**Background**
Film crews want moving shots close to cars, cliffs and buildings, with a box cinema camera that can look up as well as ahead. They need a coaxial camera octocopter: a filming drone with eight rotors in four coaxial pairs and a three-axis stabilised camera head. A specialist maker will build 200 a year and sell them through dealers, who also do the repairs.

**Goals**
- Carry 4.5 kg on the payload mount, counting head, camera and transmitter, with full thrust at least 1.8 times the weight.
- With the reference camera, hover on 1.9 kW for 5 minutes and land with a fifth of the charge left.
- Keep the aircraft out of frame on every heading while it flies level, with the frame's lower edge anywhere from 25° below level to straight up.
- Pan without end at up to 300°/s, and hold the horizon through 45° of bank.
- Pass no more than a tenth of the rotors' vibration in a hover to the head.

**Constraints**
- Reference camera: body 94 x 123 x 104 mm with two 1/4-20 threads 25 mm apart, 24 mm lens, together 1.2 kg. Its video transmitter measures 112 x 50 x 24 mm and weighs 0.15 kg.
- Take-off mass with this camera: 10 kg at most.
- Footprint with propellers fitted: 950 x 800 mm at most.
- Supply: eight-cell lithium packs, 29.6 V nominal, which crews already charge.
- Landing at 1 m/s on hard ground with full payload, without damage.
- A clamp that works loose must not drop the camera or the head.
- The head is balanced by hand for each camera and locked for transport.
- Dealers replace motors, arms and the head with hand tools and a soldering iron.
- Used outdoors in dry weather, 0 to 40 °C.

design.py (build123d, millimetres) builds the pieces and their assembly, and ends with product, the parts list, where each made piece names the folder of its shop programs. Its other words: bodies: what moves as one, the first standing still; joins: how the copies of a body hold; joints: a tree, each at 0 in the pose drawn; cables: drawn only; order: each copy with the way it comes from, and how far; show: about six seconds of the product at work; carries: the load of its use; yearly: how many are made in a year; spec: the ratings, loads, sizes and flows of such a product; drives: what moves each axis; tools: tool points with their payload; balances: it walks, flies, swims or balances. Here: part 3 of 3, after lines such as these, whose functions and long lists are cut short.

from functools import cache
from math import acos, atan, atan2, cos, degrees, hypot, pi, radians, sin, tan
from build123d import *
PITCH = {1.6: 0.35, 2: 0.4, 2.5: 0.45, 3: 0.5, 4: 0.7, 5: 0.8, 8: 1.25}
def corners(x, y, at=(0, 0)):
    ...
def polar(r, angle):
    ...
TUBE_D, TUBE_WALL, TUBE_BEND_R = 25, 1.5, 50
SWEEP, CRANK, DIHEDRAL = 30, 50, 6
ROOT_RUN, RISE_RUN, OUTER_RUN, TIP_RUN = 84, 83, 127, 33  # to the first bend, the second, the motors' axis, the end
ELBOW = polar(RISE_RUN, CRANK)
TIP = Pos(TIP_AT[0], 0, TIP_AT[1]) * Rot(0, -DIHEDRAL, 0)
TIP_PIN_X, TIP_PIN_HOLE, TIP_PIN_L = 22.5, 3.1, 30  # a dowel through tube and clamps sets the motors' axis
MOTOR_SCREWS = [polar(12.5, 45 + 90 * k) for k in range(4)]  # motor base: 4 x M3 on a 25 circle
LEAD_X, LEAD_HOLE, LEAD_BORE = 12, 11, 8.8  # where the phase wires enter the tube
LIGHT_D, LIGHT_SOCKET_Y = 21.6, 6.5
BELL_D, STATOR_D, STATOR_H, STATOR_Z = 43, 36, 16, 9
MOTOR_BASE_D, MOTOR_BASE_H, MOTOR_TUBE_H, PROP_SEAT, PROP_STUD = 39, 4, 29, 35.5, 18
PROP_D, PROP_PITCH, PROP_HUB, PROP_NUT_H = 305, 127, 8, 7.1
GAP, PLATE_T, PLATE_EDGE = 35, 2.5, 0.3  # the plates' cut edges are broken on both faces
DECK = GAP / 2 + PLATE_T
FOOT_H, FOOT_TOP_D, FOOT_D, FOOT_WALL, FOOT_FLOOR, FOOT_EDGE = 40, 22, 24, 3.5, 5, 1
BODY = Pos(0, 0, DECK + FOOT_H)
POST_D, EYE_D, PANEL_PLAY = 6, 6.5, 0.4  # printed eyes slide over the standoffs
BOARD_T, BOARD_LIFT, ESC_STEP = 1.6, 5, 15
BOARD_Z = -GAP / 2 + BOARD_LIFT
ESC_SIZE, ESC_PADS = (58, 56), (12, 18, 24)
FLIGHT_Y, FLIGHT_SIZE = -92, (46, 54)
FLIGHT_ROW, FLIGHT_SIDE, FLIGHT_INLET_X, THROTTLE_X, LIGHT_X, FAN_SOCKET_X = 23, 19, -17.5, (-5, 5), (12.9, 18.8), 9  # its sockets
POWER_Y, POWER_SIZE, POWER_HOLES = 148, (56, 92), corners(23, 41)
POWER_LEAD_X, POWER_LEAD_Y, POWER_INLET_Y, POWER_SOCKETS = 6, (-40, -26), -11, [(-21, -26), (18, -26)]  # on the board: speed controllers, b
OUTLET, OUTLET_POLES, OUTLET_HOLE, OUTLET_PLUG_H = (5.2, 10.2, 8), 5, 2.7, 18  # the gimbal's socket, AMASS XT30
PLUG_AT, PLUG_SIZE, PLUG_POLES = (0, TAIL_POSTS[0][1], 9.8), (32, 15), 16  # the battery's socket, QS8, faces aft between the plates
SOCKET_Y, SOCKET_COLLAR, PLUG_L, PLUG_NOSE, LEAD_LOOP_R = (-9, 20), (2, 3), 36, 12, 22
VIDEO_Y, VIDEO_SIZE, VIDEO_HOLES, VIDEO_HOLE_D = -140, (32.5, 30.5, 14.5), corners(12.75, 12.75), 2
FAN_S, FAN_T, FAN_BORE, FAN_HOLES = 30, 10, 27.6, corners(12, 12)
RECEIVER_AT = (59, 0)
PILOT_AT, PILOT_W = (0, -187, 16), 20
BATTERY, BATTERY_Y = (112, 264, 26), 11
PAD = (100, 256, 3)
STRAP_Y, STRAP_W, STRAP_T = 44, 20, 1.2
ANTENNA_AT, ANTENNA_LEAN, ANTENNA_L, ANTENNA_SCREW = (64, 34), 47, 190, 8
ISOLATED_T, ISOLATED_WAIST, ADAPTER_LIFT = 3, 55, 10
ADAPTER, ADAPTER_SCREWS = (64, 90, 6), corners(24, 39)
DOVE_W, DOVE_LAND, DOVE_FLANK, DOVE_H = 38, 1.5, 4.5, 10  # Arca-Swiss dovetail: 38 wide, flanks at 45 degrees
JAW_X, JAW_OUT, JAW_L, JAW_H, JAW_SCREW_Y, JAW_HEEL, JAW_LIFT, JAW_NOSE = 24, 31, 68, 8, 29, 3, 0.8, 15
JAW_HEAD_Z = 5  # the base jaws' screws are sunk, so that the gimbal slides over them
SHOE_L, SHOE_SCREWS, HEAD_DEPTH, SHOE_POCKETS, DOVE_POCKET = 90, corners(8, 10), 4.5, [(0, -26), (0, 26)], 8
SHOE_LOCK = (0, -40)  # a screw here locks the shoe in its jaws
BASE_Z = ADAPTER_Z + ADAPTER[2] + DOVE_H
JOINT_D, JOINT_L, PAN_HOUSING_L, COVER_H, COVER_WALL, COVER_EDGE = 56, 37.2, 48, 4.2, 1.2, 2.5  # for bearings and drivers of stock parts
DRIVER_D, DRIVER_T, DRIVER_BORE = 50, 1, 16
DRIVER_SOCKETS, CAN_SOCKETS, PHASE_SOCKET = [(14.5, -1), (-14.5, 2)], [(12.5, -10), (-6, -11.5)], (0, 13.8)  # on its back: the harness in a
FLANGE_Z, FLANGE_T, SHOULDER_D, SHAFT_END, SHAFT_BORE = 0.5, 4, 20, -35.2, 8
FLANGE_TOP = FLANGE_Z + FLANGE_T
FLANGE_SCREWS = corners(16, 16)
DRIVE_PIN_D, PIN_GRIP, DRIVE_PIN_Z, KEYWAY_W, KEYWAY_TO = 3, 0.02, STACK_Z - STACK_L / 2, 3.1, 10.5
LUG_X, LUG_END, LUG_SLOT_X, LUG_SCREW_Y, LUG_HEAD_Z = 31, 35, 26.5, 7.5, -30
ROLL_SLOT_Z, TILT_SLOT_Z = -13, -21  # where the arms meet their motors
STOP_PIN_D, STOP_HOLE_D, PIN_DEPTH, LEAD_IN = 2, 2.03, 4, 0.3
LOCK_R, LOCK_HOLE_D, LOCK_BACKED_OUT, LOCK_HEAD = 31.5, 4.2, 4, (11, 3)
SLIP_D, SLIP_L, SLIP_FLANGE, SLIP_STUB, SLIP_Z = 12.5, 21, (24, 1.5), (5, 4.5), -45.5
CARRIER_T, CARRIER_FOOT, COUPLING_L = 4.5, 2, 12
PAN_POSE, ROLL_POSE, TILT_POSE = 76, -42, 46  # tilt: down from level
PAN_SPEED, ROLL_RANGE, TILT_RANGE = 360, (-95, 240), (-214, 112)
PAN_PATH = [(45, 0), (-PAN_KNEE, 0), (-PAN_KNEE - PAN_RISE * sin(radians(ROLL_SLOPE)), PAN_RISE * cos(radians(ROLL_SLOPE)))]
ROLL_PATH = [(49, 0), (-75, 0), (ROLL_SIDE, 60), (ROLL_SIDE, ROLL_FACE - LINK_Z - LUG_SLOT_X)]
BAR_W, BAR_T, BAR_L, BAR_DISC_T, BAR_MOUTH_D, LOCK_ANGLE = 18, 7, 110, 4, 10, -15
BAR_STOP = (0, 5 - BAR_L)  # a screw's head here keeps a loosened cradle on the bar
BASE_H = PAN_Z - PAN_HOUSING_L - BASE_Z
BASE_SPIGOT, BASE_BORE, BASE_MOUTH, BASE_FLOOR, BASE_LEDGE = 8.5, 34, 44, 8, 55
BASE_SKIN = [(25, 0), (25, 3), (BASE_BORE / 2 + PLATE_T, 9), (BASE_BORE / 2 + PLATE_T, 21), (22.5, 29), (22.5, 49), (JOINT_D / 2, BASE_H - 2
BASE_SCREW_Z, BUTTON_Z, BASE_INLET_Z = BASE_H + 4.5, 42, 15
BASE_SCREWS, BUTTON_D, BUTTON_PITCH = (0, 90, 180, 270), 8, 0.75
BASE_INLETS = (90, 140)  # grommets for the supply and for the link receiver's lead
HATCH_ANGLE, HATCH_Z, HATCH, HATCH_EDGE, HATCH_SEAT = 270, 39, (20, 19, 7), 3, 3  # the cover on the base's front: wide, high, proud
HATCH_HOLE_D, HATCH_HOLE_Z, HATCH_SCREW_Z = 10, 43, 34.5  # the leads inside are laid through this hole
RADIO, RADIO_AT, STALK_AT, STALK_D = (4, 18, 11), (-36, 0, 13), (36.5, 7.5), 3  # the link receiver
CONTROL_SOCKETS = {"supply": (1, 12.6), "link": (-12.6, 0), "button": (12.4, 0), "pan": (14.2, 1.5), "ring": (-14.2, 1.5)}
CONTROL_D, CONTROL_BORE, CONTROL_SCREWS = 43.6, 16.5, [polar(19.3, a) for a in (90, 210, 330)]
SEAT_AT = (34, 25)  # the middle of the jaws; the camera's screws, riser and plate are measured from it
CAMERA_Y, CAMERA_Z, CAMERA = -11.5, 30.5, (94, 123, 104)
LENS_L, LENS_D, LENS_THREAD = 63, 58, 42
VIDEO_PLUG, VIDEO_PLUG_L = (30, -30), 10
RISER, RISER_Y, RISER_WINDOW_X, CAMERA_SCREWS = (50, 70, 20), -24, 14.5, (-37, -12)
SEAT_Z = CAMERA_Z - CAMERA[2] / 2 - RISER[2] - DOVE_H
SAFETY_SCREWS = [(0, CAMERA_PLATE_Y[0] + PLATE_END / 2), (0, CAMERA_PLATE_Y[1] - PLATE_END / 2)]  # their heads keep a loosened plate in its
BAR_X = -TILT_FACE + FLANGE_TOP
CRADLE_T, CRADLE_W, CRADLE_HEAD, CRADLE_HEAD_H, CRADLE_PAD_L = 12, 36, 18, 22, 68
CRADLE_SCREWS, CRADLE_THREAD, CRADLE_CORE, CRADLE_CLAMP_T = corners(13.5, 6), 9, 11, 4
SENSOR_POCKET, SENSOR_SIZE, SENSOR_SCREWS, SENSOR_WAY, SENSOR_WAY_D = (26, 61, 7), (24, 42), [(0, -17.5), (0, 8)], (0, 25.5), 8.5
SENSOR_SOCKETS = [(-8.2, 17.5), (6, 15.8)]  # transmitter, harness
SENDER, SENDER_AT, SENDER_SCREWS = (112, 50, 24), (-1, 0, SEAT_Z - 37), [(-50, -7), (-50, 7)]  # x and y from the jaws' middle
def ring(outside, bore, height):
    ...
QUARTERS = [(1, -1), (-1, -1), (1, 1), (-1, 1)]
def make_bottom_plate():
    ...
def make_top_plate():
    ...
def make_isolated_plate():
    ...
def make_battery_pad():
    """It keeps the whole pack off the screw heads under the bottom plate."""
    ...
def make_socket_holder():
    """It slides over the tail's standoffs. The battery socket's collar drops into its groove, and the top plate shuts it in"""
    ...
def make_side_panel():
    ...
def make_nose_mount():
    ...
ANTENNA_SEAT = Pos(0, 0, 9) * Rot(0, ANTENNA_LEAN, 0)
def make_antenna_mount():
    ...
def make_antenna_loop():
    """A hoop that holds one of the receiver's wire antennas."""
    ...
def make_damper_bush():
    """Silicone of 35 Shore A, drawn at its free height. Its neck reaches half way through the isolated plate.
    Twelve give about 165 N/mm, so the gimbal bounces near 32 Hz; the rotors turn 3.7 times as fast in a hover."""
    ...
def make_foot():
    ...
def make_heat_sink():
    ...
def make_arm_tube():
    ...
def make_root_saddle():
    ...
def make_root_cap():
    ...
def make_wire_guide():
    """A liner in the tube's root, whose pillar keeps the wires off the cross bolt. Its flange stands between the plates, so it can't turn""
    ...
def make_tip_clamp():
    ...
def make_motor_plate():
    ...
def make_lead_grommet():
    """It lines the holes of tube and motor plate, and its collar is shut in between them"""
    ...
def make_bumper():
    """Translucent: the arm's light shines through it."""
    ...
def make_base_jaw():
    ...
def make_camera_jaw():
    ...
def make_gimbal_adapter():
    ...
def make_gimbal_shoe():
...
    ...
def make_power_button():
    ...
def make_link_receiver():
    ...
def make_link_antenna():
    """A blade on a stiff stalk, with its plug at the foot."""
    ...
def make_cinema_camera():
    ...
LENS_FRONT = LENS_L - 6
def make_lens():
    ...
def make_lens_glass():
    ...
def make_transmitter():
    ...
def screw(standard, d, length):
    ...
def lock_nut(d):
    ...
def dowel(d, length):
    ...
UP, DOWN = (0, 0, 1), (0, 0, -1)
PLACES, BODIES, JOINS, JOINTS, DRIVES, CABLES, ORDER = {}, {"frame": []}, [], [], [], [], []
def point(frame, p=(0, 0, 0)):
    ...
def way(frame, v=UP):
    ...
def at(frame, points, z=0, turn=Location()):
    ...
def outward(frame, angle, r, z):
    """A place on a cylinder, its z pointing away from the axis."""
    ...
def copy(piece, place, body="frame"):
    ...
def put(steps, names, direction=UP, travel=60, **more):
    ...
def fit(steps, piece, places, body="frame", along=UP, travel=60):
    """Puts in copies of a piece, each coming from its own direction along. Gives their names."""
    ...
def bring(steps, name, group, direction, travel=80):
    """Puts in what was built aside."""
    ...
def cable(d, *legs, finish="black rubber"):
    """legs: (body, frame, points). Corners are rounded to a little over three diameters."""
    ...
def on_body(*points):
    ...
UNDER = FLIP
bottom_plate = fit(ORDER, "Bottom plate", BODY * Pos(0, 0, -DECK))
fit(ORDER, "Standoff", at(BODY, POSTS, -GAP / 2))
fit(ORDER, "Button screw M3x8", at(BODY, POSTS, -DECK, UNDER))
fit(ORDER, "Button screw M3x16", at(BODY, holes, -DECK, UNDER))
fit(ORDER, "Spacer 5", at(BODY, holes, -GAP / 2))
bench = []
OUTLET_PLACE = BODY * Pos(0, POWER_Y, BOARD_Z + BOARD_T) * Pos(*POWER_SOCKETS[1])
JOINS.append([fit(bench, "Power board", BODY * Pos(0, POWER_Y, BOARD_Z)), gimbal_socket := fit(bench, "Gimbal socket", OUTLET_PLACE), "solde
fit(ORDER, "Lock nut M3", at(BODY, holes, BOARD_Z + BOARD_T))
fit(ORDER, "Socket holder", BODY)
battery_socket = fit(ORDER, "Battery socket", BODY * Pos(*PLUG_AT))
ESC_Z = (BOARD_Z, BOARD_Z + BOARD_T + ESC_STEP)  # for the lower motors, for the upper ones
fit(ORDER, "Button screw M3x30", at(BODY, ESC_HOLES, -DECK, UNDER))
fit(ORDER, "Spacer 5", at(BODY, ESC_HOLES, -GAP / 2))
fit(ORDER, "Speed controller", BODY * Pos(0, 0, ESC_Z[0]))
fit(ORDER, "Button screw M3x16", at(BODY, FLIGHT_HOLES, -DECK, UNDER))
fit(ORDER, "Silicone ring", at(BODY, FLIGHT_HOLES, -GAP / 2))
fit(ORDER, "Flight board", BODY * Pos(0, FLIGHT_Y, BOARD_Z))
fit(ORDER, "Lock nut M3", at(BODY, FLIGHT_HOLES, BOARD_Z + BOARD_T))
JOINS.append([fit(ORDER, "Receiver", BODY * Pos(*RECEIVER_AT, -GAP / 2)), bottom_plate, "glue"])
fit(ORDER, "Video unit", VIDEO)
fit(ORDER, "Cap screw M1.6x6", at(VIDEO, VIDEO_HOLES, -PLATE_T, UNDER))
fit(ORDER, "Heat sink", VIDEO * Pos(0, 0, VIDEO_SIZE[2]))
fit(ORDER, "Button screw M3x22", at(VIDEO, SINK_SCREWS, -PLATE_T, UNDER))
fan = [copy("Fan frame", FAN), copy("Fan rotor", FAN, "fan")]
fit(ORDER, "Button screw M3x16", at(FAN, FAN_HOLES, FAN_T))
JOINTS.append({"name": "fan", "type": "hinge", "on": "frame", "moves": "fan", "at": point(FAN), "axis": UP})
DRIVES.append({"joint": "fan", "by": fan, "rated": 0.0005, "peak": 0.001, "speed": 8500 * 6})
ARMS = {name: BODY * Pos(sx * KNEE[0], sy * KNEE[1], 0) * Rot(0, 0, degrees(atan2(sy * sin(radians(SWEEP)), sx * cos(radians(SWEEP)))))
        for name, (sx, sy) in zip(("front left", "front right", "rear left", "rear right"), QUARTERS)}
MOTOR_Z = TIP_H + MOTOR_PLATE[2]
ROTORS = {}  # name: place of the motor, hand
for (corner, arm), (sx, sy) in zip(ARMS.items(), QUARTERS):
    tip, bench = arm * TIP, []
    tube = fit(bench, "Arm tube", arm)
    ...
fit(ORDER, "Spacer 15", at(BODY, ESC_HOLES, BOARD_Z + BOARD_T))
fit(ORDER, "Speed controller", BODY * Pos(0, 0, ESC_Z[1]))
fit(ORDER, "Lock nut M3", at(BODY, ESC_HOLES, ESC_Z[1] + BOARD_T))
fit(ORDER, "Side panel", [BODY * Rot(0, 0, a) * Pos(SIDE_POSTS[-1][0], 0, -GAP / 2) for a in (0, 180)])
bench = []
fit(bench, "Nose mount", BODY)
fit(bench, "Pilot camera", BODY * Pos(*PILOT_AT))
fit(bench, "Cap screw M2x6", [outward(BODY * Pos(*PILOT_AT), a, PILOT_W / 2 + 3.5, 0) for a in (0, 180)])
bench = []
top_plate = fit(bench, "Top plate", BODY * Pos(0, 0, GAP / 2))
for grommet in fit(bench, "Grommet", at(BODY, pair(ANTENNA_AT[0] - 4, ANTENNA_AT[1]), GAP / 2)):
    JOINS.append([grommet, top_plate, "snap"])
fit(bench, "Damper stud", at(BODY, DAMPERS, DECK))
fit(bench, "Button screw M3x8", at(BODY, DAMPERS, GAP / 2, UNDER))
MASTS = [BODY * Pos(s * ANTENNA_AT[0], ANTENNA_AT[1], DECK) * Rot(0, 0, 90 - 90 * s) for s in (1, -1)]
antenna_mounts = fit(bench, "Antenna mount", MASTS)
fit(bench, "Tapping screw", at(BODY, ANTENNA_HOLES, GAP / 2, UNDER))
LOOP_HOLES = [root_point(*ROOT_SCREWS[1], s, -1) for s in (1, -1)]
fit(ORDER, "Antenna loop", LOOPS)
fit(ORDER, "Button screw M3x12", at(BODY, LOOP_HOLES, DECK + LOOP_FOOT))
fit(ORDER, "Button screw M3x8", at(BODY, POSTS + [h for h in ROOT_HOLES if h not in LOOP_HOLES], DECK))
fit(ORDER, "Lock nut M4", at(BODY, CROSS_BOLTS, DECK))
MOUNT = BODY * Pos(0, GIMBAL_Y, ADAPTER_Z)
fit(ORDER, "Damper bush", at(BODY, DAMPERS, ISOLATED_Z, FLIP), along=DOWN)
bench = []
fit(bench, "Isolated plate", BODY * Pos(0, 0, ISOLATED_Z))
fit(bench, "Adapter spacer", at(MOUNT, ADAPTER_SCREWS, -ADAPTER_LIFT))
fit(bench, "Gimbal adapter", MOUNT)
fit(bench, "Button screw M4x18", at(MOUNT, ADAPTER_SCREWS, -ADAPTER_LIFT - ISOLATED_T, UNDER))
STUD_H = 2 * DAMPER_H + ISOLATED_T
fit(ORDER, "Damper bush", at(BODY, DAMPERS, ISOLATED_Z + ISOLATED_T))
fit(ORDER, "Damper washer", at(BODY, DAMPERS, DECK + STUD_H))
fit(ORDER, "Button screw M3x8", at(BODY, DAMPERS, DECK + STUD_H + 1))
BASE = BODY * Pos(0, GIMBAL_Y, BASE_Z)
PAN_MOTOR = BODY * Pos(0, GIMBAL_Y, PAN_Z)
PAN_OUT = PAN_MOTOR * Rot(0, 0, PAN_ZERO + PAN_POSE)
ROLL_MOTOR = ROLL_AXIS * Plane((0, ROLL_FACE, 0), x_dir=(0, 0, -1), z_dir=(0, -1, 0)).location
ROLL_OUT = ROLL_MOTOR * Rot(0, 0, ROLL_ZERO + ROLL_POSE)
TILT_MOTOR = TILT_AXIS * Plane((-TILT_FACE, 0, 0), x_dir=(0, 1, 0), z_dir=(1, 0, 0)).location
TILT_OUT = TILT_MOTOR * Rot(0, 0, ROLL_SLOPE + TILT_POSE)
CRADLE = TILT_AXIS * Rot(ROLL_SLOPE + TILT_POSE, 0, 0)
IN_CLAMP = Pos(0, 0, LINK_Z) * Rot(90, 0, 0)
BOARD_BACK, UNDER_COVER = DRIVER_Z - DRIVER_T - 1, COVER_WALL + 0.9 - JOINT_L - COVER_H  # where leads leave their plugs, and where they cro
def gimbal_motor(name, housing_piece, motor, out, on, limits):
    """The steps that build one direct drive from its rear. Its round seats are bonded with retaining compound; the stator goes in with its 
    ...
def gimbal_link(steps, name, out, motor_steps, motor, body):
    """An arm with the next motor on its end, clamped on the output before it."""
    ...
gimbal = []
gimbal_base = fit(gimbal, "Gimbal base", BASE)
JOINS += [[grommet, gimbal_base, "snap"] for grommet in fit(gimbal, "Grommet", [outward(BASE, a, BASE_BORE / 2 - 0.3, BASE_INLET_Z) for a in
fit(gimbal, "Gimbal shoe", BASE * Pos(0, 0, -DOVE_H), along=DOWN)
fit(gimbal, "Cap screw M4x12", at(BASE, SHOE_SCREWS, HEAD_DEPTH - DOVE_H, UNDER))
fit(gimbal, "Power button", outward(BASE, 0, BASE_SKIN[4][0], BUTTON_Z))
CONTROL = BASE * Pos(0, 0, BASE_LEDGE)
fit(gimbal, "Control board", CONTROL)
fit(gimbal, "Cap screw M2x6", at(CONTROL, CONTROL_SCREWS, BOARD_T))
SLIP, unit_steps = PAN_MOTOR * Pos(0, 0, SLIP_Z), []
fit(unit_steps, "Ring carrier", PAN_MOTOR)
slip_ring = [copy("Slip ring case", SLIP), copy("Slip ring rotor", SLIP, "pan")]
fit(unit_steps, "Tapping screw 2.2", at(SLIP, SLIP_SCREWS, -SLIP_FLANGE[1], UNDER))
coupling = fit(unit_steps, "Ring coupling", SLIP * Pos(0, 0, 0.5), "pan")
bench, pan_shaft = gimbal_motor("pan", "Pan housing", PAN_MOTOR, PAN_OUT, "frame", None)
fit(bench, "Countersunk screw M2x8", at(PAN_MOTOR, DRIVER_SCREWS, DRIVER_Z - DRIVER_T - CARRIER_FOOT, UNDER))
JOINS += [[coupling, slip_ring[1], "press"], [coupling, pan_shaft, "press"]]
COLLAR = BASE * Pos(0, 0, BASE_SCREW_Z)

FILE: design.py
fit(gimbal, "Button screw M3x6", [outward(COLLAR, a, JOINT_D / 2, 0) for a in (90, 270)])
bench = []
JOINS.append([fit(bench, "Antenna saddle", COLLAR), fit(bench, "Link antenna", COLLAR * Pos(*STALK_AT), along=(0, 1, 0)), "glue"])
bring(gimbal, "link antenna", bench, (1, 0, 0))
fit(gimbal, "Button screw M3x10", outward(COLLAR, 0, JOINT_D / 2 + 4, 0))
bench = []
JOINS.append([fit(bench, "Receiver case", COLLAR), fit(bench, "Link receiver", COLLAR * Pos(*RADIO_AT), along=(1, 0, 0)), "glue"])
bring(gimbal, "link receiver", bench, (-1, 0, 0))
fit(gimbal, "Button screw M3x16", outward(COLLAR, 180, JOINT_D / 2 + 10, 0))
fit(gimbal, "Base hatch", BASE * Rot(0, 0, HATCH_ANGLE), along=(1, 0, 0))
fit(gimbal, "Button screw M3x8", outward(BASE, HATCH_ANGLE, BASE_SKIN[4][0] + HATCH_SEAT, HATCH_SCREW_Z))

bench, _ = gimbal_motor("roll", "Roll housing", ROLL_MOTOR, ROLL_OUT, "pan", [v - ROLL_POSE for v in ROLL_RANGE])
gimbal_link(gimbal, "Pan", PAN_OUT, bench, ROLL_MOTOR, "pan")
bench, _ = gimbal_motor("tilt", "Tilt housing", TILT_MOTOR, TILT_OUT * Rot(0, 0, 180), "roll", [v - TILT_POSE for v in TILT_RANGE])
gimbal_link(gimbal, "Roll", ROLL_OUT, bench, TILT_MOTOR, "roll")

tilt_arm = fit(gimbal, "Tilt arm", TILT_OUT * Pos(0, 0, FLANGE_TOP), "tilt")
fit(gimbal, "Countersunk screw M3x8", at(TILT_OUT, FLANGE_SCREWS, FLANGE_TOP + BAR_DISC_T), "tilt")
fit(gimbal, "Lock screw", TILT_OUT * Pos(*LOCK_AT, FLANGE_TOP + BAR_DISC_T + LOCK_BACKED_OUT), "tilt")  # backed out for flight; screwed home, it stands 3.5 in the housing

MIDDLE = CRADLE * Pos(*SEAT_AT)
SEAT, SENSOR, SENDER_PLACE, CAMERA_PLACE = (MIDDLE * Pos(*p) for p in ((0, 0, SEAT_Z), (0, 0, SENSOR_Z), SENDER_AT, (0, CAMERA_Y, CAMERA_Z)))
cradle_steps = []
cradle = fit(cradle_steps, "Cradle", CRADLE, "tilt")
fit(cradle_steps, "Sensor board", SENSOR, "tilt")
fit(cradle_steps, "Cap screw M2x6", at(SENSOR, SENSOR_SCREWS, DRIVER_T), "tilt")
fit(cradle_steps, "Camera jaw", [SEAT, SEAT * Rot(0, 0, 180)], "tilt")
fit(cradle_steps, "Button screw M4x20", at(SEAT, corners(JAW_X, JAW_SCREW_Y), -CRADLE_T, UNDER), "tilt")
CLAMP = CRADLE * Plane((BAR_X, 0, CRADLE_MID), x_dir=(0, 1, 0), z_dir=(-1, 0, 0)).location
JOINS += [[fit(cradle_steps, "Cradle clamp", CLAMP, "tilt"), tilt_arm, "clamp"], [cradle, tilt_arm, "clamp"]]
fit(cradle_steps, "Button screw M3x12", at(CLAMP, CRADLE_SCREWS, CRADLE_CLAMP_T), "tilt")
bring(gimbal, "cradle", cradle_steps, way(CRADLE, DOWN), 70)
fit(gimbal, "Cap screw M4x6", at(TILT_OUT, [BAR_STOP], FLANGE_TOP, UNDER), "tilt", travel=10)
fit(gimbal, "Transmitter bracket", MIDDLE, "tilt", DOWN, 20)
fit(gimbal, "Transmitter", SENDER_PLACE, "tilt", DOWN, 20)
fit(gimbal, "Button screw M3x30", at(SEAT, SENDER_SCREWS), "tilt", travel=35)

LENS = CAMERA_PLACE * Pos(0, -CAMERA[1] / 2 - 6, 0) * Rot(90, 0, 0)
bench = []
fit(bench, "Cinema camera", CAMERA_PLACE, "tilt")
put(bench, [copy("Lens", LENS, "tilt"), copy("Lens glass", LENS * Pos(0, 0, LENS_FRONT - 6), "tilt")], way(LENS))
fit(bench, "Camera riser", SEAT * Pos(0, 0, DOVE_H), "tilt", DOWN)
fit(bench, "Camera plate", SEAT, "tilt", DOWN)
fit(bench, "Camera screw", at(SEAT, [(0, y) for y in CAMERA_SCREWS], HEAD_DEPTH, UNDER), "tilt")
bring(gimbal, "camera", bench, way(SEAT, (0, -1, 0)), 120)
fit(gimbal, "Cap screw M4x8", at(SEAT, SAFETY_SCREWS, 0, UNDER), "tilt", travel=10)

JAWS = MOUNT * Pos(0, 0, ADAPTER[2])
fit(ORDER, "Base jaw", [JAWS, JAWS * Rot(0, 0, 180)])
bring(ORDER, "gimbal", gimbal, (0, -1, 0), 90)
fit(ORDER, "Button screw M4x10", at(JAWS, corners(JAW_X, JAW_SCREW_Y), JAW_HEAD_Z), travel=25)
fit(ORDER, "Button screw M4x14", at(JAWS, [SHOE_LOCK], DOVE_H), travel=25)
JOINS.append([fit(ORDER, "Gimbal plug", OUTLET_PLACE * Pos(0, 0, OUTLET[2])), gimbal_socket, "press"])  # by hand, through the top plate's window

# Antennas, battery and, last of all, the propellers
for mast, mount in zip(MASTS, antenna_mounts):
    JOINS.append([fit(ORDER, "Video antenna", mast * ANTENNA_SEAT, travel=20), mount, "glue"])
JOINS.append([fit(ORDER, "Battery pad", BODY * Pos(0, 0, -DECK - PAD[2]), along=DOWN), bottom_plate, "glue"])
battery = fit(ORDER, "Battery", BODY * Pos(0, BATTERY_Y, -DECK - PAD[2]), along=DOWN)
for y in (-STRAP_Y, STRAP_Y):
    ORDER.append({"put": [strap := copy("Battery strap", BODY * Pos(0, y, 0))], "in_place": "threaded"})
    JOINS += [[strap, battery, "tie"], [strap, bottom_plate, "tie"]]
PLUG = BODY * Pos(*PLUG_AT) * Pos(0, SOCKET_Y[1], 0)
JOINS.append([fit(ORDER, "Battery plug", PLUG, along=(0, 1, 0)), battery_socket, "press"])  # pushed home by hand, and held by its sprung poles
BLADE_ANGLES = (90, 55, 25, 100, 60, 110, 20, 115)
for (name, (motor, hand)), angle in zip(ROTORS.items(), BLADE_ANGLES):
    hanging = "lower" in name
    hub = motor * Pos(0, 0, PROP_SEAT + PROP_HUB / 2) * Rot(180 * hanging, 0, 0) * Rot(0, 0, angle)
    fit(ORDER, "Propeller CCW" if hand > 0 else "Propeller CW", hub, name, DOWN if hanging else UP, 20)
    fit(ORDER, "Propeller nut", motor * Pos(0, 0, PROP_SEAT + PROP_HUB), name, travel=20)

# ---- Cables
PAD_Y, PHASE_D, BATTERY_LEAD_D, TOP_COPPER = ESC_SIZE[1] / 2 - 2, 3, 6.5, BOARD_Z + BOARD_T
FRONT_ROW, REAR_ROW = FLIGHT_Y - FLIGHT_ROW, FLIGHT_Y + FLIGHT_ROW
(LOW_X, LOW_Y), (FEED_X, FEED_Y) = ((x, y + POWER_Y) for x, y in POWER_SOCKETS)


def in_tube(y, z):
    """From the outer run through both bends to the root, y and z off the tube's axis."""
    run = []
    for (x0, z0), before, after in ((ELBOW, CRANK, DIHEDRAL), ((0, 0), 0, CRANK)):
        turn, mean = radians(after - before), radians(after + before) / 2
        reach = (TUBE_BEND_R - z * (1 if turn > 0 else -1)) * tan(abs(turn) / 4)
        for heading, s in ((radians(after), 1), (radians(before), -1)):
            along = s * (TUBE_BEND_R * tan(abs(turn) / 2) - reach)
            run.append((x0 + along * cos(heading) - z * sin(heading), y, z0 + along * sin(heading) + z * cos(heading)))
    return run


def from_root(arm, y, z, x):
    """Where a wire that leaves the tube's root straight on comes to the body's x."""
    start, heading = Vector(point(BODY.inverse() * arm, (-ROOT_RUN, y, z))), Vector(way(arm, (-1, 0, 0)))
    return start + heading * ((x - start.X) / heading.X)


for arm, (sx, sy) in zip(ARMS.values(), QUARTERS):
    for up, esc_z in ((-1, ESC_Z[0]), (1, ESC_Z[1])):
        y = 6.3 * up * sx * sy
        for (dx, dy, low), z, pad in zip(((-1.4, 0, 5), (1.6, 1.6, 1.8), (1.6, -1.6, 1.8)), (4 * up, 0, -4 * up), ESC_PADS):
            turn, land = from_root(arm, y, z, sx * pad), esc_z + BOARD_T + PHASE_D / 2
            cable(PHASE_D, ("frame", arm * TIP, [(LEAD_X + dx, dy, up * (MOTOR_Z + STATOR_Z - 3)), (LEAD_X + dx, dy, up * low), (-25, dy, up * low), (-85, y, z)]),
                  ("frame", arm, in_tube(y, z)), on_body(turn, (sx * pad, sy * (PAD_Y + 6), land), (sx * pad, sy * PAD_Y, land)))
    y, z = 4.4, 7.3
    turn = from_root(arm, y, z, sx * 30)
    x = sx * LIGHT_X[sy < 0]
    tail = [(sx * 34, 44, z), (sx * 34, -56, z), (x, -56, z)] * (sy > 0) + [(x, REAR_ROW, z), (x, REAR_ROW, TOP_COPPER)]
    cable(1.4, ("frame", arm * TIP, [(TIP_RUN - 3, LIGHT_SOCKET_Y, 0), (24, LIGHT_SOCKET_Y, 0), (17, 7.5, 0), (-10, 7.5, 0), (-85, y, z)]), ("frame", arm, in_tube(y, z)),
          on_body(turn, *tail))  # arm light

for s, colour in ((1, "red rubber"), (-1, "black rubber")):
    x, (near, far), low, high = s * POWER_LEAD_X, (POWER_Y + y for y in POWER_LEAD_Y), TOP_COPPER + 2.7, ESC_Z[1] + BOARD_T + 2.7
    cable(5.4, on_body((x, near, low), (x, PAD_Y, low)), finish=colour)
    cable(5.4, on_body((x, far, TOP_COPPER), (x, far, high), (x, PAD_Y, high)), finish=colour)
    pole, (_, y, z), land = s * PLUG_POLES / 2, PLUG_AT, TOP_COPPER + BATTERY_LEAD_D / 2
    cable(BATTERY_LEAD_D, on_body((pole, y + SOCKET_Y[0], z), (pole, y - 19, z), (pole, y - 40, land), (pole, POWER_Y + POWER_INLET_Y, land)), finish=colour)
    loop, under = y + SOCKET_Y[1] + PLUG_L + LEAD_LOOP_R, z - 2 * LEAD_LOOP_R  # the pack's leads hang in a loop, so that the plug can be pulled
    cable(BATTERY_LEAD_D, on_body((pole, loop - LEAD_LOOP_R, z), (0.7 * pole, loop, z), (s * 3.4, loop, under), (s * 3.4, y, under), (s * 3.4, BATTERY_Y + BATTERY[1] / 2, under)), finish=colour)
    mast = MASTS[s < 0]
    cable(1.4, on_body((s * VIDEO_SIZE[0] / 2, VIDEO_Y + 4, -10), (s * 24, VIDEO_Y + 4, -10), (s * 24, -110, 13), (s * 24, -70, 13), (s * 50, -30, 10), (s * (ANTENNA_AT[0] - 4), 0, 10),
                       (s * (ANTENNA_AT[0] - 4), ANTENNA_AT[1], 10)), ("frame", mast, [(-4, 0, 5), (0, 0, 9)]))  # video antenna
    cable(1.2, on_body((RECEIVER_AT[0] + 2 * s, -12, -14), (RECEIVER_AT[0] + 2 * s, -26, -14), (s * 48, -45, -2), (s * 28, -58, 12), (s * 14, -80, 12), (s * 14, -100, 24),
                       (s * 70, -126, 24), (s * 82, -132, 37), (s * 91, -124, 34), (s * 94, -108, 24), (s * (LOOP_HOLES[0][0] + 13), LOOP_HOLES[0][1] - 2, 32)))  # receiver antenna, clear of the floating plate's edge
for z, x in zip(ESC_Z, THROTTLE_X):  # throttle signals and telemetry
    cable(1.8, on_body((0, -ESC_SIZE[1] / 2 + 1, z + BOARD_T + 1.5), (0, -38, z + BOARD_T + 1.5), (x, -56, 1), (x, REAR_ROW, 1), (x, REAR_ROW, TOP_COPPER)))
cable(2.6, on_body((LOW_X, LOW_Y, TOP_COPPER), (LOW_X, LOW_Y, 13), (-18, 80, 13), (-38, 40, 13), (-38, -40, 13), (FLIGHT_INLET_X, FLIGHT_Y, 13), (FLIGHT_INLET_X, FLIGHT_Y, TOP_COPPER)))  # 5 V, 12 V
cable(1.4, on_body((RECEIVER_AT[0] - 7, 0, -15), (40, 0, -13), (40, -40, -13), (26, -62, -1), (24, FLIGHT_Y + 12, 0), (FLIGHT_SIDE, FLIGHT_Y, 0), (FLIGHT_SIDE, FLIGHT_Y, TOP_COPPER)))  # receiver
cable(1.4, on_body((0, FRONT_ROW, TOP_COPPER), (0, FRONT_ROW, -4), (0, VIDEO_Y + VIDEO_SIZE[1] / 2, -4)))  # video unit
cable(1.2, on_body((FAN_SOCKET_X, FRONT_ROW, TOP_COPPER), (FAN_SOCKET_X, FRONT_ROW, 6), (FAN_SOCKET_X, VIDEO_Y + FAN_S / 2, 6)))  # fan
cable(1.4, on_body((0, VIDEO_Y - VIDEO_SIZE[1] / 2, -8), (0, -164, -8), (0, -164, 11), (0, PILOT_AT[1] + 9, 11)))  # pilot camera
cable(3.8, on_body((FEED_X, FEED_Y, TOP_COPPER + OUTLET[2] + OUTLET_PLUG_H), (FEED_X, FEED_Y, 48), (0, 95, BASE_Z + BASE_INLET_Z)),
      ("frame", BASE, [(0, -5, BASE_INLET_Z), (*CONTROL_SOCKETS["supply"], 42), (*CONTROL_SOCKETS["supply"], BASE_LEDGE)]))  # gimbal supply: its bare end passes the grommet, and is soldered in the control board
RADIO_X, RADIO_Z = RADIO_AT[0] + RADIO[0] / 2, BASE_SCREW_Z + RADIO_AT[2] - RADIO[2] / 2
cable(1.4, ("frame", BASE, [(RADIO_X, 5.6, RADIO_Z), (RADIO_X, 5.6, BASE_H - 5), (-25, 6, 46), *[(*polar(r, BASE_INLETS[1]), BASE_INLET_Z) for r in (28, 9)],
                            (*CONTROL_SOCKETS["link"], 35), (*CONTROL_SOCKETS["link"], BASE_LEDGE)]))  # link receiver
cable(1.4, ("frame", BASE, [(*STALK_AT, BASE_SCREW_Z - 60), (*STALK_AT, 2), (STALK_AT[0], 22, 2), (8, 28, 25), (-15, 21, 38), (-24, 8, 48), (RADIO_X, 7.4, BASE_H - 5), (RADIO_X, 7.4, RADIO_Z)]))  # link antenna
cable(1.4, ("frame", BASE, [(14.5, 0, BUTTON_Z), (*CONTROL_SOCKETS["button"], BUTTON_Z), (*CONTROL_SOCKETS["button"], BASE_LEDGE)]))  # power button
HARNESS_D, ON_CONTROL = 1.4, BOARD_T + 1  # the harness is flat: two 20 AWG cores and a CAN pair
(x, y), low = CONTROL_SOCKETS["pan"], BOARD_T + 4.4
cable(HARNESS_D, ("frame", CONTROL, [(x, y, ON_CONTROL), (x, y - 9, ON_CONTROL + 0.4), *[(*polar(17, a), low) for a in range(290, 0, -45)], (20.6, -1, low + 2)]),
      ("frame", PAN_MOTOR, [(20.6, -1, BOARD_BACK), (*DRIVER_SOCKETS[0], BOARD_BACK)]))  # pan driver, with a turn of slack
(x, y), gap = CONTROL_SOCKETS["ring"], polar((SLIP_D + CONTROL_BORE) / 4, 225)
cable(HARNESS_D, ("frame", SLIP, [(0, 0, -SLIP_L), (0, 0, -SLIP_L - 14)]),
      ("frame", CONTROL, [(-7, -7, -26), (*gap, -14), (*gap, low - 1), (-12, -12, low - 1), (x, y - 7, ON_CONTROL), (x, y, ON_CONTROL)]))  # the slip ring's supply, with a loop of slack
gap = polar((SLIP_D + CONTROL_BORE) / 4, 315)
cable(0.8, ("frame", SLIP, [(2, -2, -SLIP_L), (2, -2, -SLIP_L - 5), (*gap, -SLIP_L - 5), (*gap, -4), (7, -14, -4)]),
      ("frame", PAN_MOTOR, [(-12, -14, BOARD_BACK - 3), (-12, -11.5, BOARD_BACK), (*CAN_SOCKETS[1], BOARD_BACK)]))  # its CAN pair, from the pan driver


def through_link(body, out, path, motor, slot_z):
    """From a shaft's bore along an arm, into the next motor's lug and onto the back of its board."""
    return [(body, out * IN_CLAMP, [(0, 0, 0), *[(x, y, 0) for x, y in path[1:-1]]]),
            (body, motor, [(LUG_X, 0, slot_z), (LUG_X, 0, UNDER_COVER), (*DRIVER_SOCKETS[0], BOARD_BACK)])]


def into_shaft(on, body, motor):
    return [(on, motor, [(*DRIVER_SOCKETS[1], BOARD_BACK), (DRIVER_SOCKETS[1][0], -16, UNDER_COVER), (0, 0, UNDER_COVER), (0, 0, -30)]), (body, motor, [(0, 0, 2)])]


cable(HARNESS_D, ("pan", SLIP, [(0, 0, 0)]), *through_link("pan", PAN_OUT, PAN_PATH, ROLL_MOTOR, ROLL_SLOT_Z))
cable(HARNESS_D, *into_shaft("pan", "roll", ROLL_MOTOR), *through_link("roll", ROLL_OUT, ROLL_PATH, TILT_MOTOR, TILT_SLOT_Z))


def to_sensor(side):
    """Up through the cradle to one of the sensor board's sockets."""
    x, y = SENSOR_WAY[0] + (1 if side else -1), SENSOR_WAY[1] + 1
    return ("tilt", SENSOR, [(x, y, -12 if side else -15), (x, y, 3), (*SENSOR_SOCKETS[side], DRIVER_T + 0.8)])


x = BAR_X + BAR_T + 5
cable(HARNESS_D, *into_shaft("roll", "tilt", TILT_MOTOR), ("tilt", CRADLE, [(x, 0, 0), (x, 22, SEAT_Z + 18), (x, 22, SENSOR_Z - 12), (x + 26, SEAT_AT[1] + SENSOR_WAY[1], SENSOR_Z - 12)]), to_sensor(1))
cable(HARNESS_D, ("tilt", SENDER_PLACE, [(-5, -10, -17), (-22, -10, -17), (-57, 14, -23), (-77, 20, -12), (-85, 22, 3), (-79, 22, 16)]), to_sensor(0))  # the transmitter's supply
cable(3, ("tilt", CAMERA_PLACE, [(VIDEO_PLUG[0], CAMERA[1] / 2 + VIDEO_PLUG_L + y, VIDEO_PLUG[1]) for y in (0, 12)]), ("tilt", SENDER_PLACE, [(31, 66, 0), (31, SENDER[1] / 2, 0)]))  # the camera's video


def copies(piece, shape):
    return [place * shape for place in PLACES[piece]]


if __name__ == "__main__":
    assembly = Compound(children=[
        *copies("Bottom plate", make_bottom_plate()),  # Bottom plate
        *copies("Top plate", make_top_plate()),  # Top plate
        *copies("Isolated plate", make_isolated_plate()),  # Isolated plate
        *copies("Motor plate", make_motor_plate()),  # Motor plate
        *copies("Arm tube", make_arm_tube()),  # Arm tube
        *copies("Root saddle", make_root_saddle()),  # Root saddle
        *copies("Root cap", make_root_cap()),  # Root cap
        *copies("Tip clamp", make_tip_clamp()),  # Tip clamp
        *copies("Wire guide", make_wire_guide()),  # Wire guide
        *copies("Bumper", make_bumper()),  # Bumper
        *copies("Foot", make_foot()),  # Foot
        *copies("Battery pad", make_battery_pad()),  # Battery pad
        *copies("Side panel", make_side_panel()),  # Side panel
        *copies("Nose mount", make_nose_mount()),  # Nose mount
        *copies("Antenna mount", make_antenna_mount()),  # Antenna mount
        *copies("Antenna loop", make_antenna_loop()),  # Antenna loop
        *copies("Heat sink", make_heat_sink()),  # Heat sink
        *copies("Damper bush", make_damper_bush()),  # Damper bush
        *copies("Gimbal adapter", make_gimbal_adapter()),  # Gimbal adapter
        *copies("Base jaw", make_base_jaw()),  # Base jaw
        *copies("Gimbal shoe", make_gimbal_shoe()),  # Gimbal shoe
        *copies("Gimbal base", make_gimbal_base()),  # Gimbal base
        *copies("Pan housing", make_pan_housing()),  # Pan housing
        *copies("Roll housing", make_roll_housing()),  # Roll housing
        *copies("Tilt housing", make_tilt_housing()),  # Tilt housing
        *copies("Joint shaft", make_joint_shaft()),  # Joint shaft
        *copies("Rotor sleeve", make_rotor_sleeve()),  # Rotor sleeve
        *copies("End shield", make_end_shield()),  # End shield
        *copies("Motor cover", make_motor_cover()),  # Motor cover
        *copies("Clamp cap", make_clamp_cap()),  # Clamp cap
        *copies("Pan arm", make_pan_arm()),  # Pan arm
        *copies("Pan arm cover", make_pan_arm_cover()),  # Pan arm cover
        *copies("Roll arm", make_roll_arm()),  # Roll arm
        *copies("Roll arm cover", make_roll_arm_cover()),  # Roll arm cover
        *copies("Tilt arm", make_tilt_arm()),  # Tilt arm
        *copies("Cradle", make_cradle()),  # Cradle
        *copies("Cradle clamp", make_cradle_clamp()),  # Cradle clamp
        *copies("Camera jaw", make_camera_jaw()),  # Camera jaw
        *copies("Camera plate", make_camera_plate()),  # Camera plate
        *copies("Camera riser", make_camera_riser()),  # Camera riser
        *copies("Transmitter bracket", make_transmitter_bracket()),  # Transmitter bracket
        *copies("Power board", make_power_board()),  # Power board
        *copies("Flight board", make_flight_board()),  # Flight board
        *copies("Light board", make_light_board()),  # Light board
        *copies("Driver board", make_driver_board()),  # Driver board
        *copies("Control board", make_control_board()),  # Control board
        *copies("Sensor board", make_sensor_board()),  # Sensor board
        *copies("Lead grommet", make_lead_grommet()),  # Lead grommet
        *copies("Receiver case", make_receiver_case()),  # Receiver case
        *copies("Antenna saddle", make_antenna_saddle()),  # Antenna saddle
        *copies("Socket holder", make_socket_holder()),  # Socket holder
        *copies("Ring carrier", make_ring_carrier()),  # Ring carrier
        *copies("Base hatch", make_base_hatch()),  # Base hatch
        *copies("Motor base", make_motor_base()),  # Motor base
        *copies("Motor stator", make_motor_stator()),  # Motor stator
        *copies("Motor bearing", make_motor_bearing()),  # Motor bearing
        *copies("Motor bell", make_motor_bell()),  # Motor bell
        *copies("Motor magnets", make_motor_magnets()),  # Motor magnets
        *copies("Propeller CCW", make_propeller_ccw()),  # Propeller CCW
        *copies("Propeller CW", make_propeller_cw()),  # Propeller CW
        *copies("Propeller nut", make_propeller_nut()),  # Propeller nut
        *copies("Grommet", make_grommet()),  # Grommet
        *copies("Speed controller", make_speed_controller()),  # Speed controller
        *copies("Video unit", make_video_unit()),  # Video unit
        *copies("Fan frame", make_fan_frame()),  # Fan frame
        *copies("Fan rotor", make_fan_rotor()),  # Fan rotor
        *copies("Receiver", make_receiver()),  # Receiver
        *copies("Pilot camera", make_pilot_camera()),  # Pilot camera
        *copies("Video antenna", make_video_antenna()),  # Video antenna
        *copies("Battery", make_battery()),  # Battery
        *copies("Battery strap", make_battery_strap()),  # Battery strap
        *copies("Battery socket", make_battery_socket()),  # Battery socket
        *copies("Battery plug", make_battery_plug()),  # Battery plug
        *copies("Gimbal socket", make_gimbal_socket()),  # Gimbal socket
        *copies("Gimbal plug", make_gimbal_plug()),  # Gimbal plug
        *copies("Damper stud", ring(POST_D, 3, STUD_H)),  # Damper stud
        *copies("Damper washer", ring(15, 3.2, 1)),  # Damper washer
        *copies("Adapter spacer", ring(8, 4.3, ADAPTER_LIFT)),  # Adapter spacer
        *copies("Silicone ring", ring(6.5, 3, BOARD_LIFT)),  # Silicone ring
        *copies("Standoff", ring(POST_D, 3, GAP)),  # Standoff
        *copies("Spacer 5", ring(6, 3.2, BOARD_LIFT)),  # Spacer 5
        *copies("Spacer 15", ring(6, 3.2, ESC_STEP)),  # Spacer 15
        *copies("Foot sleeve", ring(8, 4.3, FOOT_FLOOR)),  # Foot sleeve
        *copies("Foot washer", ring(12, 4.3, 1)),  # Foot washer
        *copies("Bearing inner ring", make_bearing_inner()),  # Bearing inner ring
        *copies("Bearing outer ring", make_bearing_outer()),  # Bearing outer ring
        *copies("Joint stator", make_joint_stator()),  # Joint stator
        *copies("Joint rotor", make_joint_rotor()),  # Joint rotor
        *copies("Wave washer", make_wave_washer()),  # Wave washer
        *copies("Retaining ring", make_retaining_ring()),  # Retaining ring
        *copies("Encoder magnet", make_encoder_magnet()),  # Encoder magnet
        *copies("Slip ring case", make_slip_ring_case()),  # Slip ring case
        *copies("Slip ring rotor", make_slip_ring_rotor()),  # Slip ring rotor
        *copies("Ring coupling", ring(SHAFT_BORE + 0.04, SLIP_STUB[0] - 0.04, COUPLING_L)),  # Ring coupling
        *copies("Power button", make_power_button()),  # Power button
        *copies("Link receiver", make_link_receiver()),  # Link receiver
        *copies("Link antenna", make_link_antenna()),  # Link antenna
        *copies("Cinema camera", make_cinema_camera()),  # Cinema camera
        *copies("Lens", make_lens()),  # Lens
        *copies("Lens glass", make_lens_glass()),  # Lens glass
        *copies("Transmitter", make_transmitter()),  # Transmitter
        *copies("Lock screw", thumb_screw(12)),  # Lock screw
        *copies("Cap lock screw", thumb_screw(22)),  # Cap lock screw
        *copies("Camera screw", screw("CAMERA", 6.35, 32)),  # Camera screw
        *copies("Stop pin", dowel(STOP_PIN_D, 6)),  # Stop pin
        *copies("Drive pin", dowel(DRIVE_PIN_D, 6)),  # Drive pin
        *copies("Tip pin", dowel(3, TIP_PIN_L)),  # Tip pin
        *copies("Lock nut M3", lock_nut(3)),  # Lock nut M3
        *copies("Lock nut M4", lock_nut(4)),  # Lock nut M4
        *copies("Tapping screw", screw("TAPPING", 2.9, 9.5)),  # Tapping screw
        *copies("Tapping screw 2.2", screw("TAPPING", 2.2, 6.5)),  # Tapping screw 2.2
        *copies("Button screw M3x6", screw("ISO7380", 3, 6)),  # Button screw M3x6
        *copies("Button screw M3x8", screw("ISO7380", 3, 8)),  # Button screw M3x8
        *copies("Button screw M3x10", screw("ISO7380", 3, 10)),  # Button screw M3x10
        *copies("Button screw M3x12", screw("ISO7380", 3, 12)),  # Button screw M3x12
        *copies("Button screw M3x16", screw("ISO7380", 3, 16)),  # Button screw M3x16
        *copies("Button screw M3x18", screw("ISO7380", 3, 18)),  # Button screw M3x18
        *copies("Button screw M3x22", screw("ISO7380", 3, 22)),  # Button screw M3x22
        *copies("Button screw M3x30", screw("ISO7380", 3, 30)),  # Button screw M3x30
        *copies("Button screw M4x10", screw("ISO7380", 4, 10)),  # Button screw M4x10
        *copies("Button screw M4x14", screw("ISO7380", 4, 14)),  # Button screw M4x14
        *copies("Button screw M4x18", screw("ISO7380", 4, 18)),  # Button screw M4x18
        *copies("Button screw M4x20", screw("ISO7380", 4, 20)),  # Button screw M4x20
        *copies("Cap screw M1.6x6", screw("ISO4762", 1.6, 6)),  # Cap screw M1.6x6
        *copies("Cap screw M2x6", screw("ISO4762", 2, 6)),  # Cap screw M2x6
        *copies("Cap screw M3x30", screw("ISO4762", 3, 30)),  # Cap screw M3x30
        *copies("Cap screw M3x45", screw("ISO4762", 3, 45)),  # Cap screw M3x45
        *copies("Cap screw M4x6", screw("ISO4762", 4, 6)),  # Cap screw M4x6
        *copies("Cap screw M4x8", screw("ISO4762", 4, 8)),  # Cap screw M4x8
        *copies("Cap screw M4x12", screw("ISO4762", 4, 12)),  # Cap screw M4x12
        *copies("Cap screw M4x55", screw("ISO4762", 4, 55)),  # Cap screw M4x55
        *copies("Countersunk screw M2x8", screw("ISO10642", 2, 8)),  # Countersunk screw M2x8
        *copies("Countersunk screw M2x10", screw("ISO10642", 2, 10)),  # Countersunk screw M2x10
        *copies("Countersunk screw M2.5x8", screw("ISO10642", 2.5, 8)),  # Countersunk screw M2.5x8
        *copies("Countersunk screw M3x8", screw("ISO10642", 3, 8)),  # Countersunk screw M3x8
    ])

ALLOY, HARD = "aluminium 6061-T6", "aluminium 7075-T6"
CARBON, BLACK, GREY, PLASTIC = "#34383b anodised", "#23272b anodised", "#4c4e50 anodised", "#22262a plastic"
MOTOR = "brushless outrunner motor 3616, 760 KV, shaft 5, 50 A"
TORQUE_MOTOR = "frameless torque motor 50 x 14, bore 26, 7.5 ohm winding with thermistor, rated 0.42 N m at 1.1 A, peak 1.2 N m at 3.2 A"


def made(folder, material, finish):
    return {"folder": folder, "material": material, "finish": finish}


def unit(name, material, finish, grams, **more):
    return {"bought": name, "material": material, "finish": finish, "grams": grams, **more}


def tapped(places, d, z0, z1):
    return [{"male": False, "d": d, "pitch": PITCH[d], "from": [x, y, z0], "to": [x, y, z1]} for x, y in places]


def lock_screw(length, grams):
    return unit(f"knurled thumb screw M4 x {length}, head 11 x 3, with a nylon locking patch", "steel", "blackened steel", grams,
                threads=[{"male": True, "d": 4, "pitch": PITCH[4], "from": [0, 0, 0], "to": [0, 0, -length]}])


def flying(turns, pan, roll, tilt):
    return {"move": {**{name: 360 * turns * hand for name, (_, hand) in ROTORS.items()}, "fan": 360 * turns, "pan": pan, "roll": roll, "tilt": tilt}, "seconds": 1.5, "steady": True}


product = {
    "name": "Coaxial cinema camera octocopter",
    "yearly": 200,
    "pieces": {
        "Bottom plate": made("bottom_plate", HARD, CARBON),
        "Top plate": made("top_plate", HARD, CARBON),
        "Isolated plate": made("isolated_plate", HARD, CARBON),
        "Motor plate": made("motor_plate", HARD, CARBON),
        "Arm tube": made("arm_tube", ALLOY, CARBON),
        "Root saddle": made("root_saddle", ALLOY, BLACK),
        "Root cap": made("root_cap", ALLOY, BLACK),
        "Tip clamp": made("tip_clamp", ALLOY, GREY),
        "Wire guide": made("wire_guide", "PA12", PLASTIC),
        "Bumper": made("bumper", "TPU", "#7ff06a plastic"),
        "Foot": made("foot", "TPU", PLASTIC),
        "Battery pad": made("battery_pad", "rubber EPDM", "black rubber"),
        "Side panel": made("side_panel", "PA12", PLASTIC),
        "Nose mount": made("nose_mount", "PA12", PLASTIC),
        "Antenna mount": made("antenna_mount", "PA12", PLASTIC),
        "Antenna loop": made("antenna_loop", "PA12", PLASTIC),
        "Heat sink": made("heat_sink", ALLOY, BLACK),
        "Damper bush": made("damper_bush", "silicone", "#394044 rubber"),
        "Gimbal adapter": made("gimbal_adapter", ALLOY, BLACK),
        "Base jaw": made("base_jaw", ALLOY, BLACK),
        "Gimbal shoe": made("gimbal_shoe", ALLOY, BLACK),
        "Gimbal base": made("gimbal_base", ALLOY, BLACK),
        "Pan housing": made("pan_housing", ALLOY, BLACK),
        "Roll housing": made("roll_housing", HARD, BLACK),
        "Tilt housing": made("tilt_housing", HARD, BLACK),
        "Joint shaft": made("joint_shaft", HARD, BLACK),
        "Rotor sleeve": made("rotor_sleeve", ALLOY, "aluminium"),
        "End shield": made("end_shield", HARD, "aluminium"),
        "Motor cover": made("motor_cover", "PA12", PLASTIC),
        "Clamp cap": made("clamp_cap", ALLOY, BLACK),
        "Pan arm": made("pan_arm", HARD, BLACK),
        "Pan arm cover": made("pan_arm_cover", "aluminium 5052-H32", "#c22a4e anodised"),
        "Roll arm": made("roll_arm", HARD, BLACK),
        "Roll arm cover": made("roll_arm_cover", "aluminium 5052-H32", "#c22a4e anodised"),
        "Tilt arm": made("tilt_arm", HARD, BLACK),
        "Cradle": made("cradle", ALLOY, BLACK),
        "Cradle clamp": made("cradle_clamp", HARD, BLACK),
        "Camera jaw": made("camera_jaw", ALLOY, BLACK),
        "Camera plate": made("camera_plate", ALLOY, BLACK),
        "Camera riser": made("camera_riser", ALLOY, BLACK),
        "Transmitter bracket": made("transmitter_bracket", "PA12", PLASTIC),
        "Power board": made("power_board", "FR4", "green"),
        "Flight board": made("flight_board", "FR4", "green"),
        "Light board": made("light_board", "FR4", "green"),
        "Driver board": made("driver_board", "FR4", "green"),
        "Control board": made("control_board", "FR4", "green"),
        "Sensor board": made("sensor_board", "FR4", "green"),
        "Lead grommet": made("lead_grommet", "rubber EPDM", "black rubber"),
        "Receiver case": made("receiver_case", "PA12", PLASTIC),
        "Antenna saddle": made("antenna_saddle", "PA12", PLASTIC),
        "Socket holder": made("socket_holder", "PA12", PLASTIC),
        "Ring carrier": made("ring_carrier", "PA12", PLASTIC),
        "Base hatch": made("base_hatch", "PA12", PLASTIC),
        "Motor base": unit(MOTOR, "aluminium 7075", BLACK, 16, threads=tapped(MOTOR_SCREWS, 3, 0, MOTOR_BASE_H)),
        "Motor stator": unit(MOTOR, "copper on silicon steel", "copper", 78),
        "Motor bearing": unit(MOTOR, "bearing steel", "steel", 2),
        "Motor bell": unit(MOTOR, "aluminium and steel", "#1b1e22 anodised", 36, threads=[{"male": True, "d": 5, "pitch": PITCH[5], "from": [0, 0, PROP_SEAT + 6], "to": [0, 0, PROP_SEAT + PROP_STUD]}]),
        "Motor magnets": unit(MOTOR, "neodymium", "nickel", 22),
        "Propeller CCW": unit("propeller 12 x 5, three blades, anticlockwise, bore 5", "PA6-GF30", "#3a4248 plastic", 25),
        "Propeller CW": unit("propeller 12 x 5, three blades, clockwise, bore 5", "PA6-GF30", "#3a4248 plastic", 25),

        "Propeller nut": unit("flange lock nut M5 with nylon insert, class 8, DIN 6926", "steel", "blackened steel", 2, threads=tapped([(0, 0)], 5, 0, PROP_NUT_H)),
        "Grommet": unit("rubber grommet for a 7 hole, bore 4, 2.5 panel", "rubber EPDM", "black rubber", 0.2),
        "Speed controller": unit("four-channel brushless speed controller 8S, 4 x 80 A, with a current limit and a speed governor for each channel, and four polymer capacitors of 330 uF, holes 30.5", "FR4 and copper", "dark grey plastic", 48),
        "Video unit": unit("digital video transmitter 12 V 8 W, holes 25.5", "aluminium", GREY, 28, threads=tapped(VIDEO_HOLES, 1.6, 0, 5)),
        "Fan frame": unit("axial fan 30 x 30 x 10 with brushless motor, 5 V, 7 m3/h", "PBT-GF30", PLASTIC, 5.2),
        "Fan rotor": unit("axial fan 30 x 30 x 10 with brushless motor, 5 V, 7 m3/h", "PBT-GF30", PLASTIC, 3.6),
        "Receiver": unit("radio control receiver 2.4 GHz, 5 V, two wire antennas", "FR4", PLASTIC, 4),
        "Pilot camera": unit("pilot camera 20 x 20 with lens", "aluminium", GREY, 9, threads=[{"male": False, "d": 2, "pitch": PITCH[2], "from": [s * PILOT_W / 2, 0, 0], "to": [s * (PILOT_W / 2 - 3.5), 0, 0]} for s in (-1, 1)]),
        "Video antenna": unit("lollipop antenna 5.8 GHz, 190 long", "ABS", PLASTIC, 9),
        "Battery": unit("lithium polymer battery pack 8S, 29.6 V, 8 Ah, 60 C, with balance lead and thermistor", "lithium polymer cells between glass-fibre plates in a PVC sleeve", "#1a2226 plastic", 1620),
        "Battery strap": unit("hook and loop battery strap 20 x 400", "fabric", "#1a2226 fabric", 9, flexible=True),
        "Battery socket": unit("anti-spark battery socket QS8, two 8 mm poles, 300 A for a minute, with a collar", "PA6 and brass", PLASTIC, 22),
        "Battery plug": unit("anti-spark battery plug QS8, two 8 mm poles, 300 A for a minute", "PA6 and brass", PLASTIC, 26),
        "Gimbal socket": unit("power socket XT30, 15 A, upright, for a board", "PA6 and brass", PLASTIC, 1.2),
        "Gimbal plug": unit("power plug XT30, 15 A, with a grip sheath", "PA6 and brass", PLASTIC, 1.6),
        "Damper stud": unit("aluminium round spacer M3 x 20, threaded, outside 6", "aluminium", "aluminium", 1.2, threads=tapped([(0, 0)], 3, 0, STUD_H)),
        "Damper washer": unit("large washer 3.2 x 15 x 1", "aluminium", BLACK, 0.5),
        "Adapter spacer": unit("aluminium round spacer M4 x 10, plain, outside 8", "aluminium", BLACK, 1),
        "Silicone ring": unit("silicone board mount ring M3 x 5", "silicone", "black rubber", 0.2),
        "Standoff": unit("aluminium round spacer M3 x 35, threaded, outside 6", "aluminium", "#8a8d90 anodised", 2.1, threads=tapped([(0, 0)], 3, 0, GAP)),
        "Spacer 5": unit("aluminium round spacer M3 x 5, plain, outside 6", "aluminium", "aluminium", 0.3),
        "Spacer 15": unit("aluminium round spacer M3 x 15, plain, outside 6", "aluminium", "aluminium", 0.8),
        "Foot sleeve": unit("aluminium round spacer M4 x 5, plain, outside 8", "aluminium", "aluminium", 0.5),
        "Foot washer": unit("large washer ISO 7093 M4, 4.3 x 12 x 1", "stainless steel", "steel", 0.8),
        "Bearing inner ring": {"bought": "BEARING 6903"},
        "Bearing outer ring": {"bought": "BEARING 6903"},
        "Joint stator": unit(TORQUE_MOTOR, "copper on silicon steel", "copper", 112),
        "Joint rotor": unit(TORQUE_MOTOR, "steel ring with neodymium magnets", "nickel", 48),
        "Wave washer": unit("wave spring washer for bearing 6903, 29.6 x 24.6 x 0.25, free height 2, 40 N", "spring steel", "steel", 0.4, flexible=True),
        "Retaining ring": unit("snap ring without lugs for a 17 shaft, 1 thick, stainless", "stainless spring steel", "steel", 0.7, flexible=True),
        "Encoder magnet": unit("ring magnet 15 x 10 x 3, magnetised across", "neodymium", "nickel", 2.2),
        "Slip ring case": unit("capsule slip ring 12.5, 12 ways of 2 A, with flange and leads", "PC", PLASTIC, 7),
        "Slip ring rotor": unit("capsule slip ring 12.5, 12 ways of 2 A, with flange and leads", "PC", PLASTIC, 3),
        "Ring coupling": unit("silicone tube 8 x 5, 12 long, 40 Shore A", "silicone", "black rubber", 0.4),
        "Power button": unit("panel push button M8, latching, 36 V 0.5 A", "aluminium", BLACK, 3, threads=[{"male": True, "d": BUTTON_D, "pitch": BUTTON_PITCH, "from": [0, 0, 0], "to": [0, 0, -8]}]),
        "Link receiver": unit("radio control receiver 2.4 GHz, 5 V, 18 x 11", "FR4", PLASTIC, 1.5),
        "Link antenna": unit("blade antenna 2.4 GHz on a semi-rigid stalk", "ABS", "#4a5258 plastic", 5),
        "Cinema camera": unit("box cinema camera with its own battery", "aluminium", "#33383b anodised", 950, threads=[{"male": False, "d": 6.35, "pitch": 1.27, "from": [0, y - CAMERA_Y, -CAMERA[2] / 2], "to": [0, y - CAMERA_Y, 7 - CAMERA[2] / 2]} for y in CAMERA_SCREWS]
                              + [{"male": False, "d": LENS_THREAD, "pitch": 1, "from": [0, -CAMERA[1] / 2 - 6, 0], "to": [0, 4 - CAMERA[1] / 2, 0]}]),
        "Lens": unit("prime lens 24 mm, M42 mount", "aluminium", BLACK, 210, threads=[{"male": True, "d": LENS_THREAD, "pitch": 1, "from": [0, 0, 0], "to": [0, 0, -5]}]),
        "Lens glass": unit("prime lens 24 mm, M42 mount", "glass", "#0a0a3c paint", 20),
        "Transmitter": unit("camera video transmitter 7 to 36 V, 7 W, with two antennas", "aluminium", BLACK, 150, threads=tapped([(x - SENDER_AT[0], y) for x, y in SENDER_SCREWS], 3, SENDER[2] / 2, SENDER[2] / 2 - 7)),
        "Lock screw": lock_screw(12, 4),
        "Cap lock screw": lock_screw(22, 4.8),
        "Camera screw": unit("camera screw 1/4-20 x 32", "stainless steel", "steel", 10, threads=[{"male": True, "d": 6.35, "pitch": 1.27, "from": [0, 0, -20], "to": [0, 0, -32]}]),
        "Stop pin": unit("hardened dowel pin 2 m6 x 6, steel, ISO 8734", "hardened steel, 60 HRC", "ground steel", 0.15),
        "Drive pin": {"bought": "ISO2338 3x6"},
        "Tip pin": {"bought": "ISO2338 3x30"},
        "Lock nut M3": {"bought": "ISO10511 M3", "finish": "blackened steel"},
        "Lock nut M4": {"bought": "ISO10511 M4", "finish": "blackened steel"},
        "Tapping screw": {"bought": "TAPPING 2.9x9.5"},
        "Tapping screw 2.2": {"bought": "TAPPING 2.2x6.5"},
        "Button screw M3x6": {"bought": "ISO7380 M3x6", "finish": "blackened steel"},
        "Button screw M3x8": {"bought": "ISO7380 M3x8", "finish": "blackened steel"},
        "Button screw M3x10": {"bought": "ISO7380 M3x10", "finish": "blackened steel"},
        "Button screw M3x12": {"bought": "ISO7380 M3x12", "finish": "blackened steel"},
        "Button screw M3x16": {"bought": "ISO7380 M3x16", "finish": "blackened steel"},
        "Button screw M3x18": {"bought": "ISO7380 M3x18", "finish": "blackened steel"},
        "Button screw M3x22": {"bought": "ISO7380 M3x22", "finish": "blackened steel"},
        "Button screw M3x30": {"bought": "ISO7380 M3x30", "finish": "blackened steel"},
        "Button screw M4x10": {"bought": "ISO7380 M4x10", "finish": "blackened steel"},
        "Button screw M4x14": {"bought": "ISO7380 M4x14", "finish": "blackened steel"},
        "Button screw M4x18": {"bought": "ISO7380 M4x18", "finish": "blackened steel"},
        "Button screw M4x20": {"bought": "ISO7380 M4x20", "finish": "blackened steel"},
        "Cap screw M1.6x6": {"bought": "ISO4762 M1.6x6", "finish": "blackened steel"},
        "Cap screw M2x6": {"bought": "ISO4762 M2x6", "finish": "blackened steel"},
        "Cap screw M3x30": {"bought": "ISO4762 M3x30", "finish": "blackened steel"},
        "Cap screw M3x45": {"bought": "ISO4762 M3x45", "finish": "blackened steel"},
        "Cap screw M4x6": {"bought": "ISO4762 M4x6", "finish": "blackened steel"},
        "Cap screw M4x8": {"bought": "ISO4762 M4x8", "finish": "blackened steel"},
        "Cap screw M4x12": {"bought": "ISO4762 M4x12", "finish": "blackened steel"},
        "Cap screw M4x55": {"bought": "ISO4762 M4x55", "finish": "blackened steel"},
        "Countersunk screw M2x8": {"bought": "ISO10642 M2x8", "finish": "blackened steel"},
        "Countersunk screw M2x10": {"bought": "ISO10642 M2x10", "finish": "blackened steel"},
        "Countersunk screw M2.5x8": {"bought": "ISO10642 M2.5x8", "finish": "blackened steel"},
        "Countersunk screw M3x8": {"bought": "ISO10642 M3x8", "finish": "blackened steel"},
    },
    "bodies": BODIES,
    # Screws in metal take thread locker. The balancing slides (both arms, cradle, camera plate) and the three locks are no joints here, but fast where they are set
    "joins": JOINS,
    "joints": JOINTS,
    "drives": DRIVES,
    "tools": [{"on": "Gimbal adapter-1", "at": point(JAWS), "payload_kg": 4.5}],
    "balances": True,
    # Rails, all from the 8S pack through the anti-spark plug and the power board:
    #   29.6 V (33.6 V full), 65 A in a hover, 200 A at full throttle, 290 A for the instant of a run-up (the pack gives 480 A): 8 AWG to the plug, a 10 AWG pair to each
    #     speed controller. As is usual in such aircraft, this rail has no fuse, and the flight board warns at 28 V. The motors are wound for more speed than is used:
    #     each channel is set to govern at 10,800 rpm (39 A in the winding, 65% duty, 25 A from the pack) and to limit the winding's current to 50 A.
    #   29.6 V, 10 A fuse: XT30 and 18 AWG to the gimbal's control board. From there 4 A fuse: pan; 6.3 A fuse: through five and five ways of the slip ring to roll,
    #     tilt and the sensor board, whose 1 A fuse feeds the transmitter. The harness is 20 AWG, and its plugs bear 6.5 A.
    #   12 V, 0.7 A: video unit, by way of the flight board's 1 A fuse. 5 V, 0.8 A: flight board and receiver, and through two current limiters the fan and the arm lights.
    #     Their plug bears 3 A on each contact, and has two grounds.
    # Upper rotors: the upper speed controller; lower rotors: the lower one. Three 16 AWG phase wires each, inside the arm; no encoders or brakes.
    # Pan, roll, tilt: three 3.6 A bridges behind each motor, with an angle sensor beside the shaft's magnet. Peak torque takes 3.2 A and 26 V (28.5 V at full speed), or 3 A from
    #   the rail, on all three at once. Each driver measures its current and the winding's heat, falls back to 1.1 A after 2 s, and lets go at 110 C.
    # Sensors: gyro and barometer on the flight board; the camera's gyro on the sensor board, at the harness's end. The pilot camera hangs on the video unit.
    # Phase wires and battery leads are single cores, antenna and video leads are coaxial, and every other cable is a sleeved bundle of supply, return and signals.
    # Stop: the radio's arming switch and the failsafe stop the rotors, the button on the base switches the gimbal, and pulling the plug cuts everything.
    "cables": CABLES,
    "order": ORDER,
    "show": [flying(4, -PAN_POSE, -ROLL_POSE, -TILT_POSE), flying(10, -PAN_POSE - 100, -ROLL_POSE - 20, -TILT_POSE - 50),
             flying(16, 40, -ROLL_POSE + 25, -TILT_POSE + 20), flying(22, 0, 0, 0)],
    "carries": [{"on": ["Gimbal adapter-1"], "newtons": 45}],
    "spec": {"grams": 9000, "volts": 29.6, "watts": 1900},
}
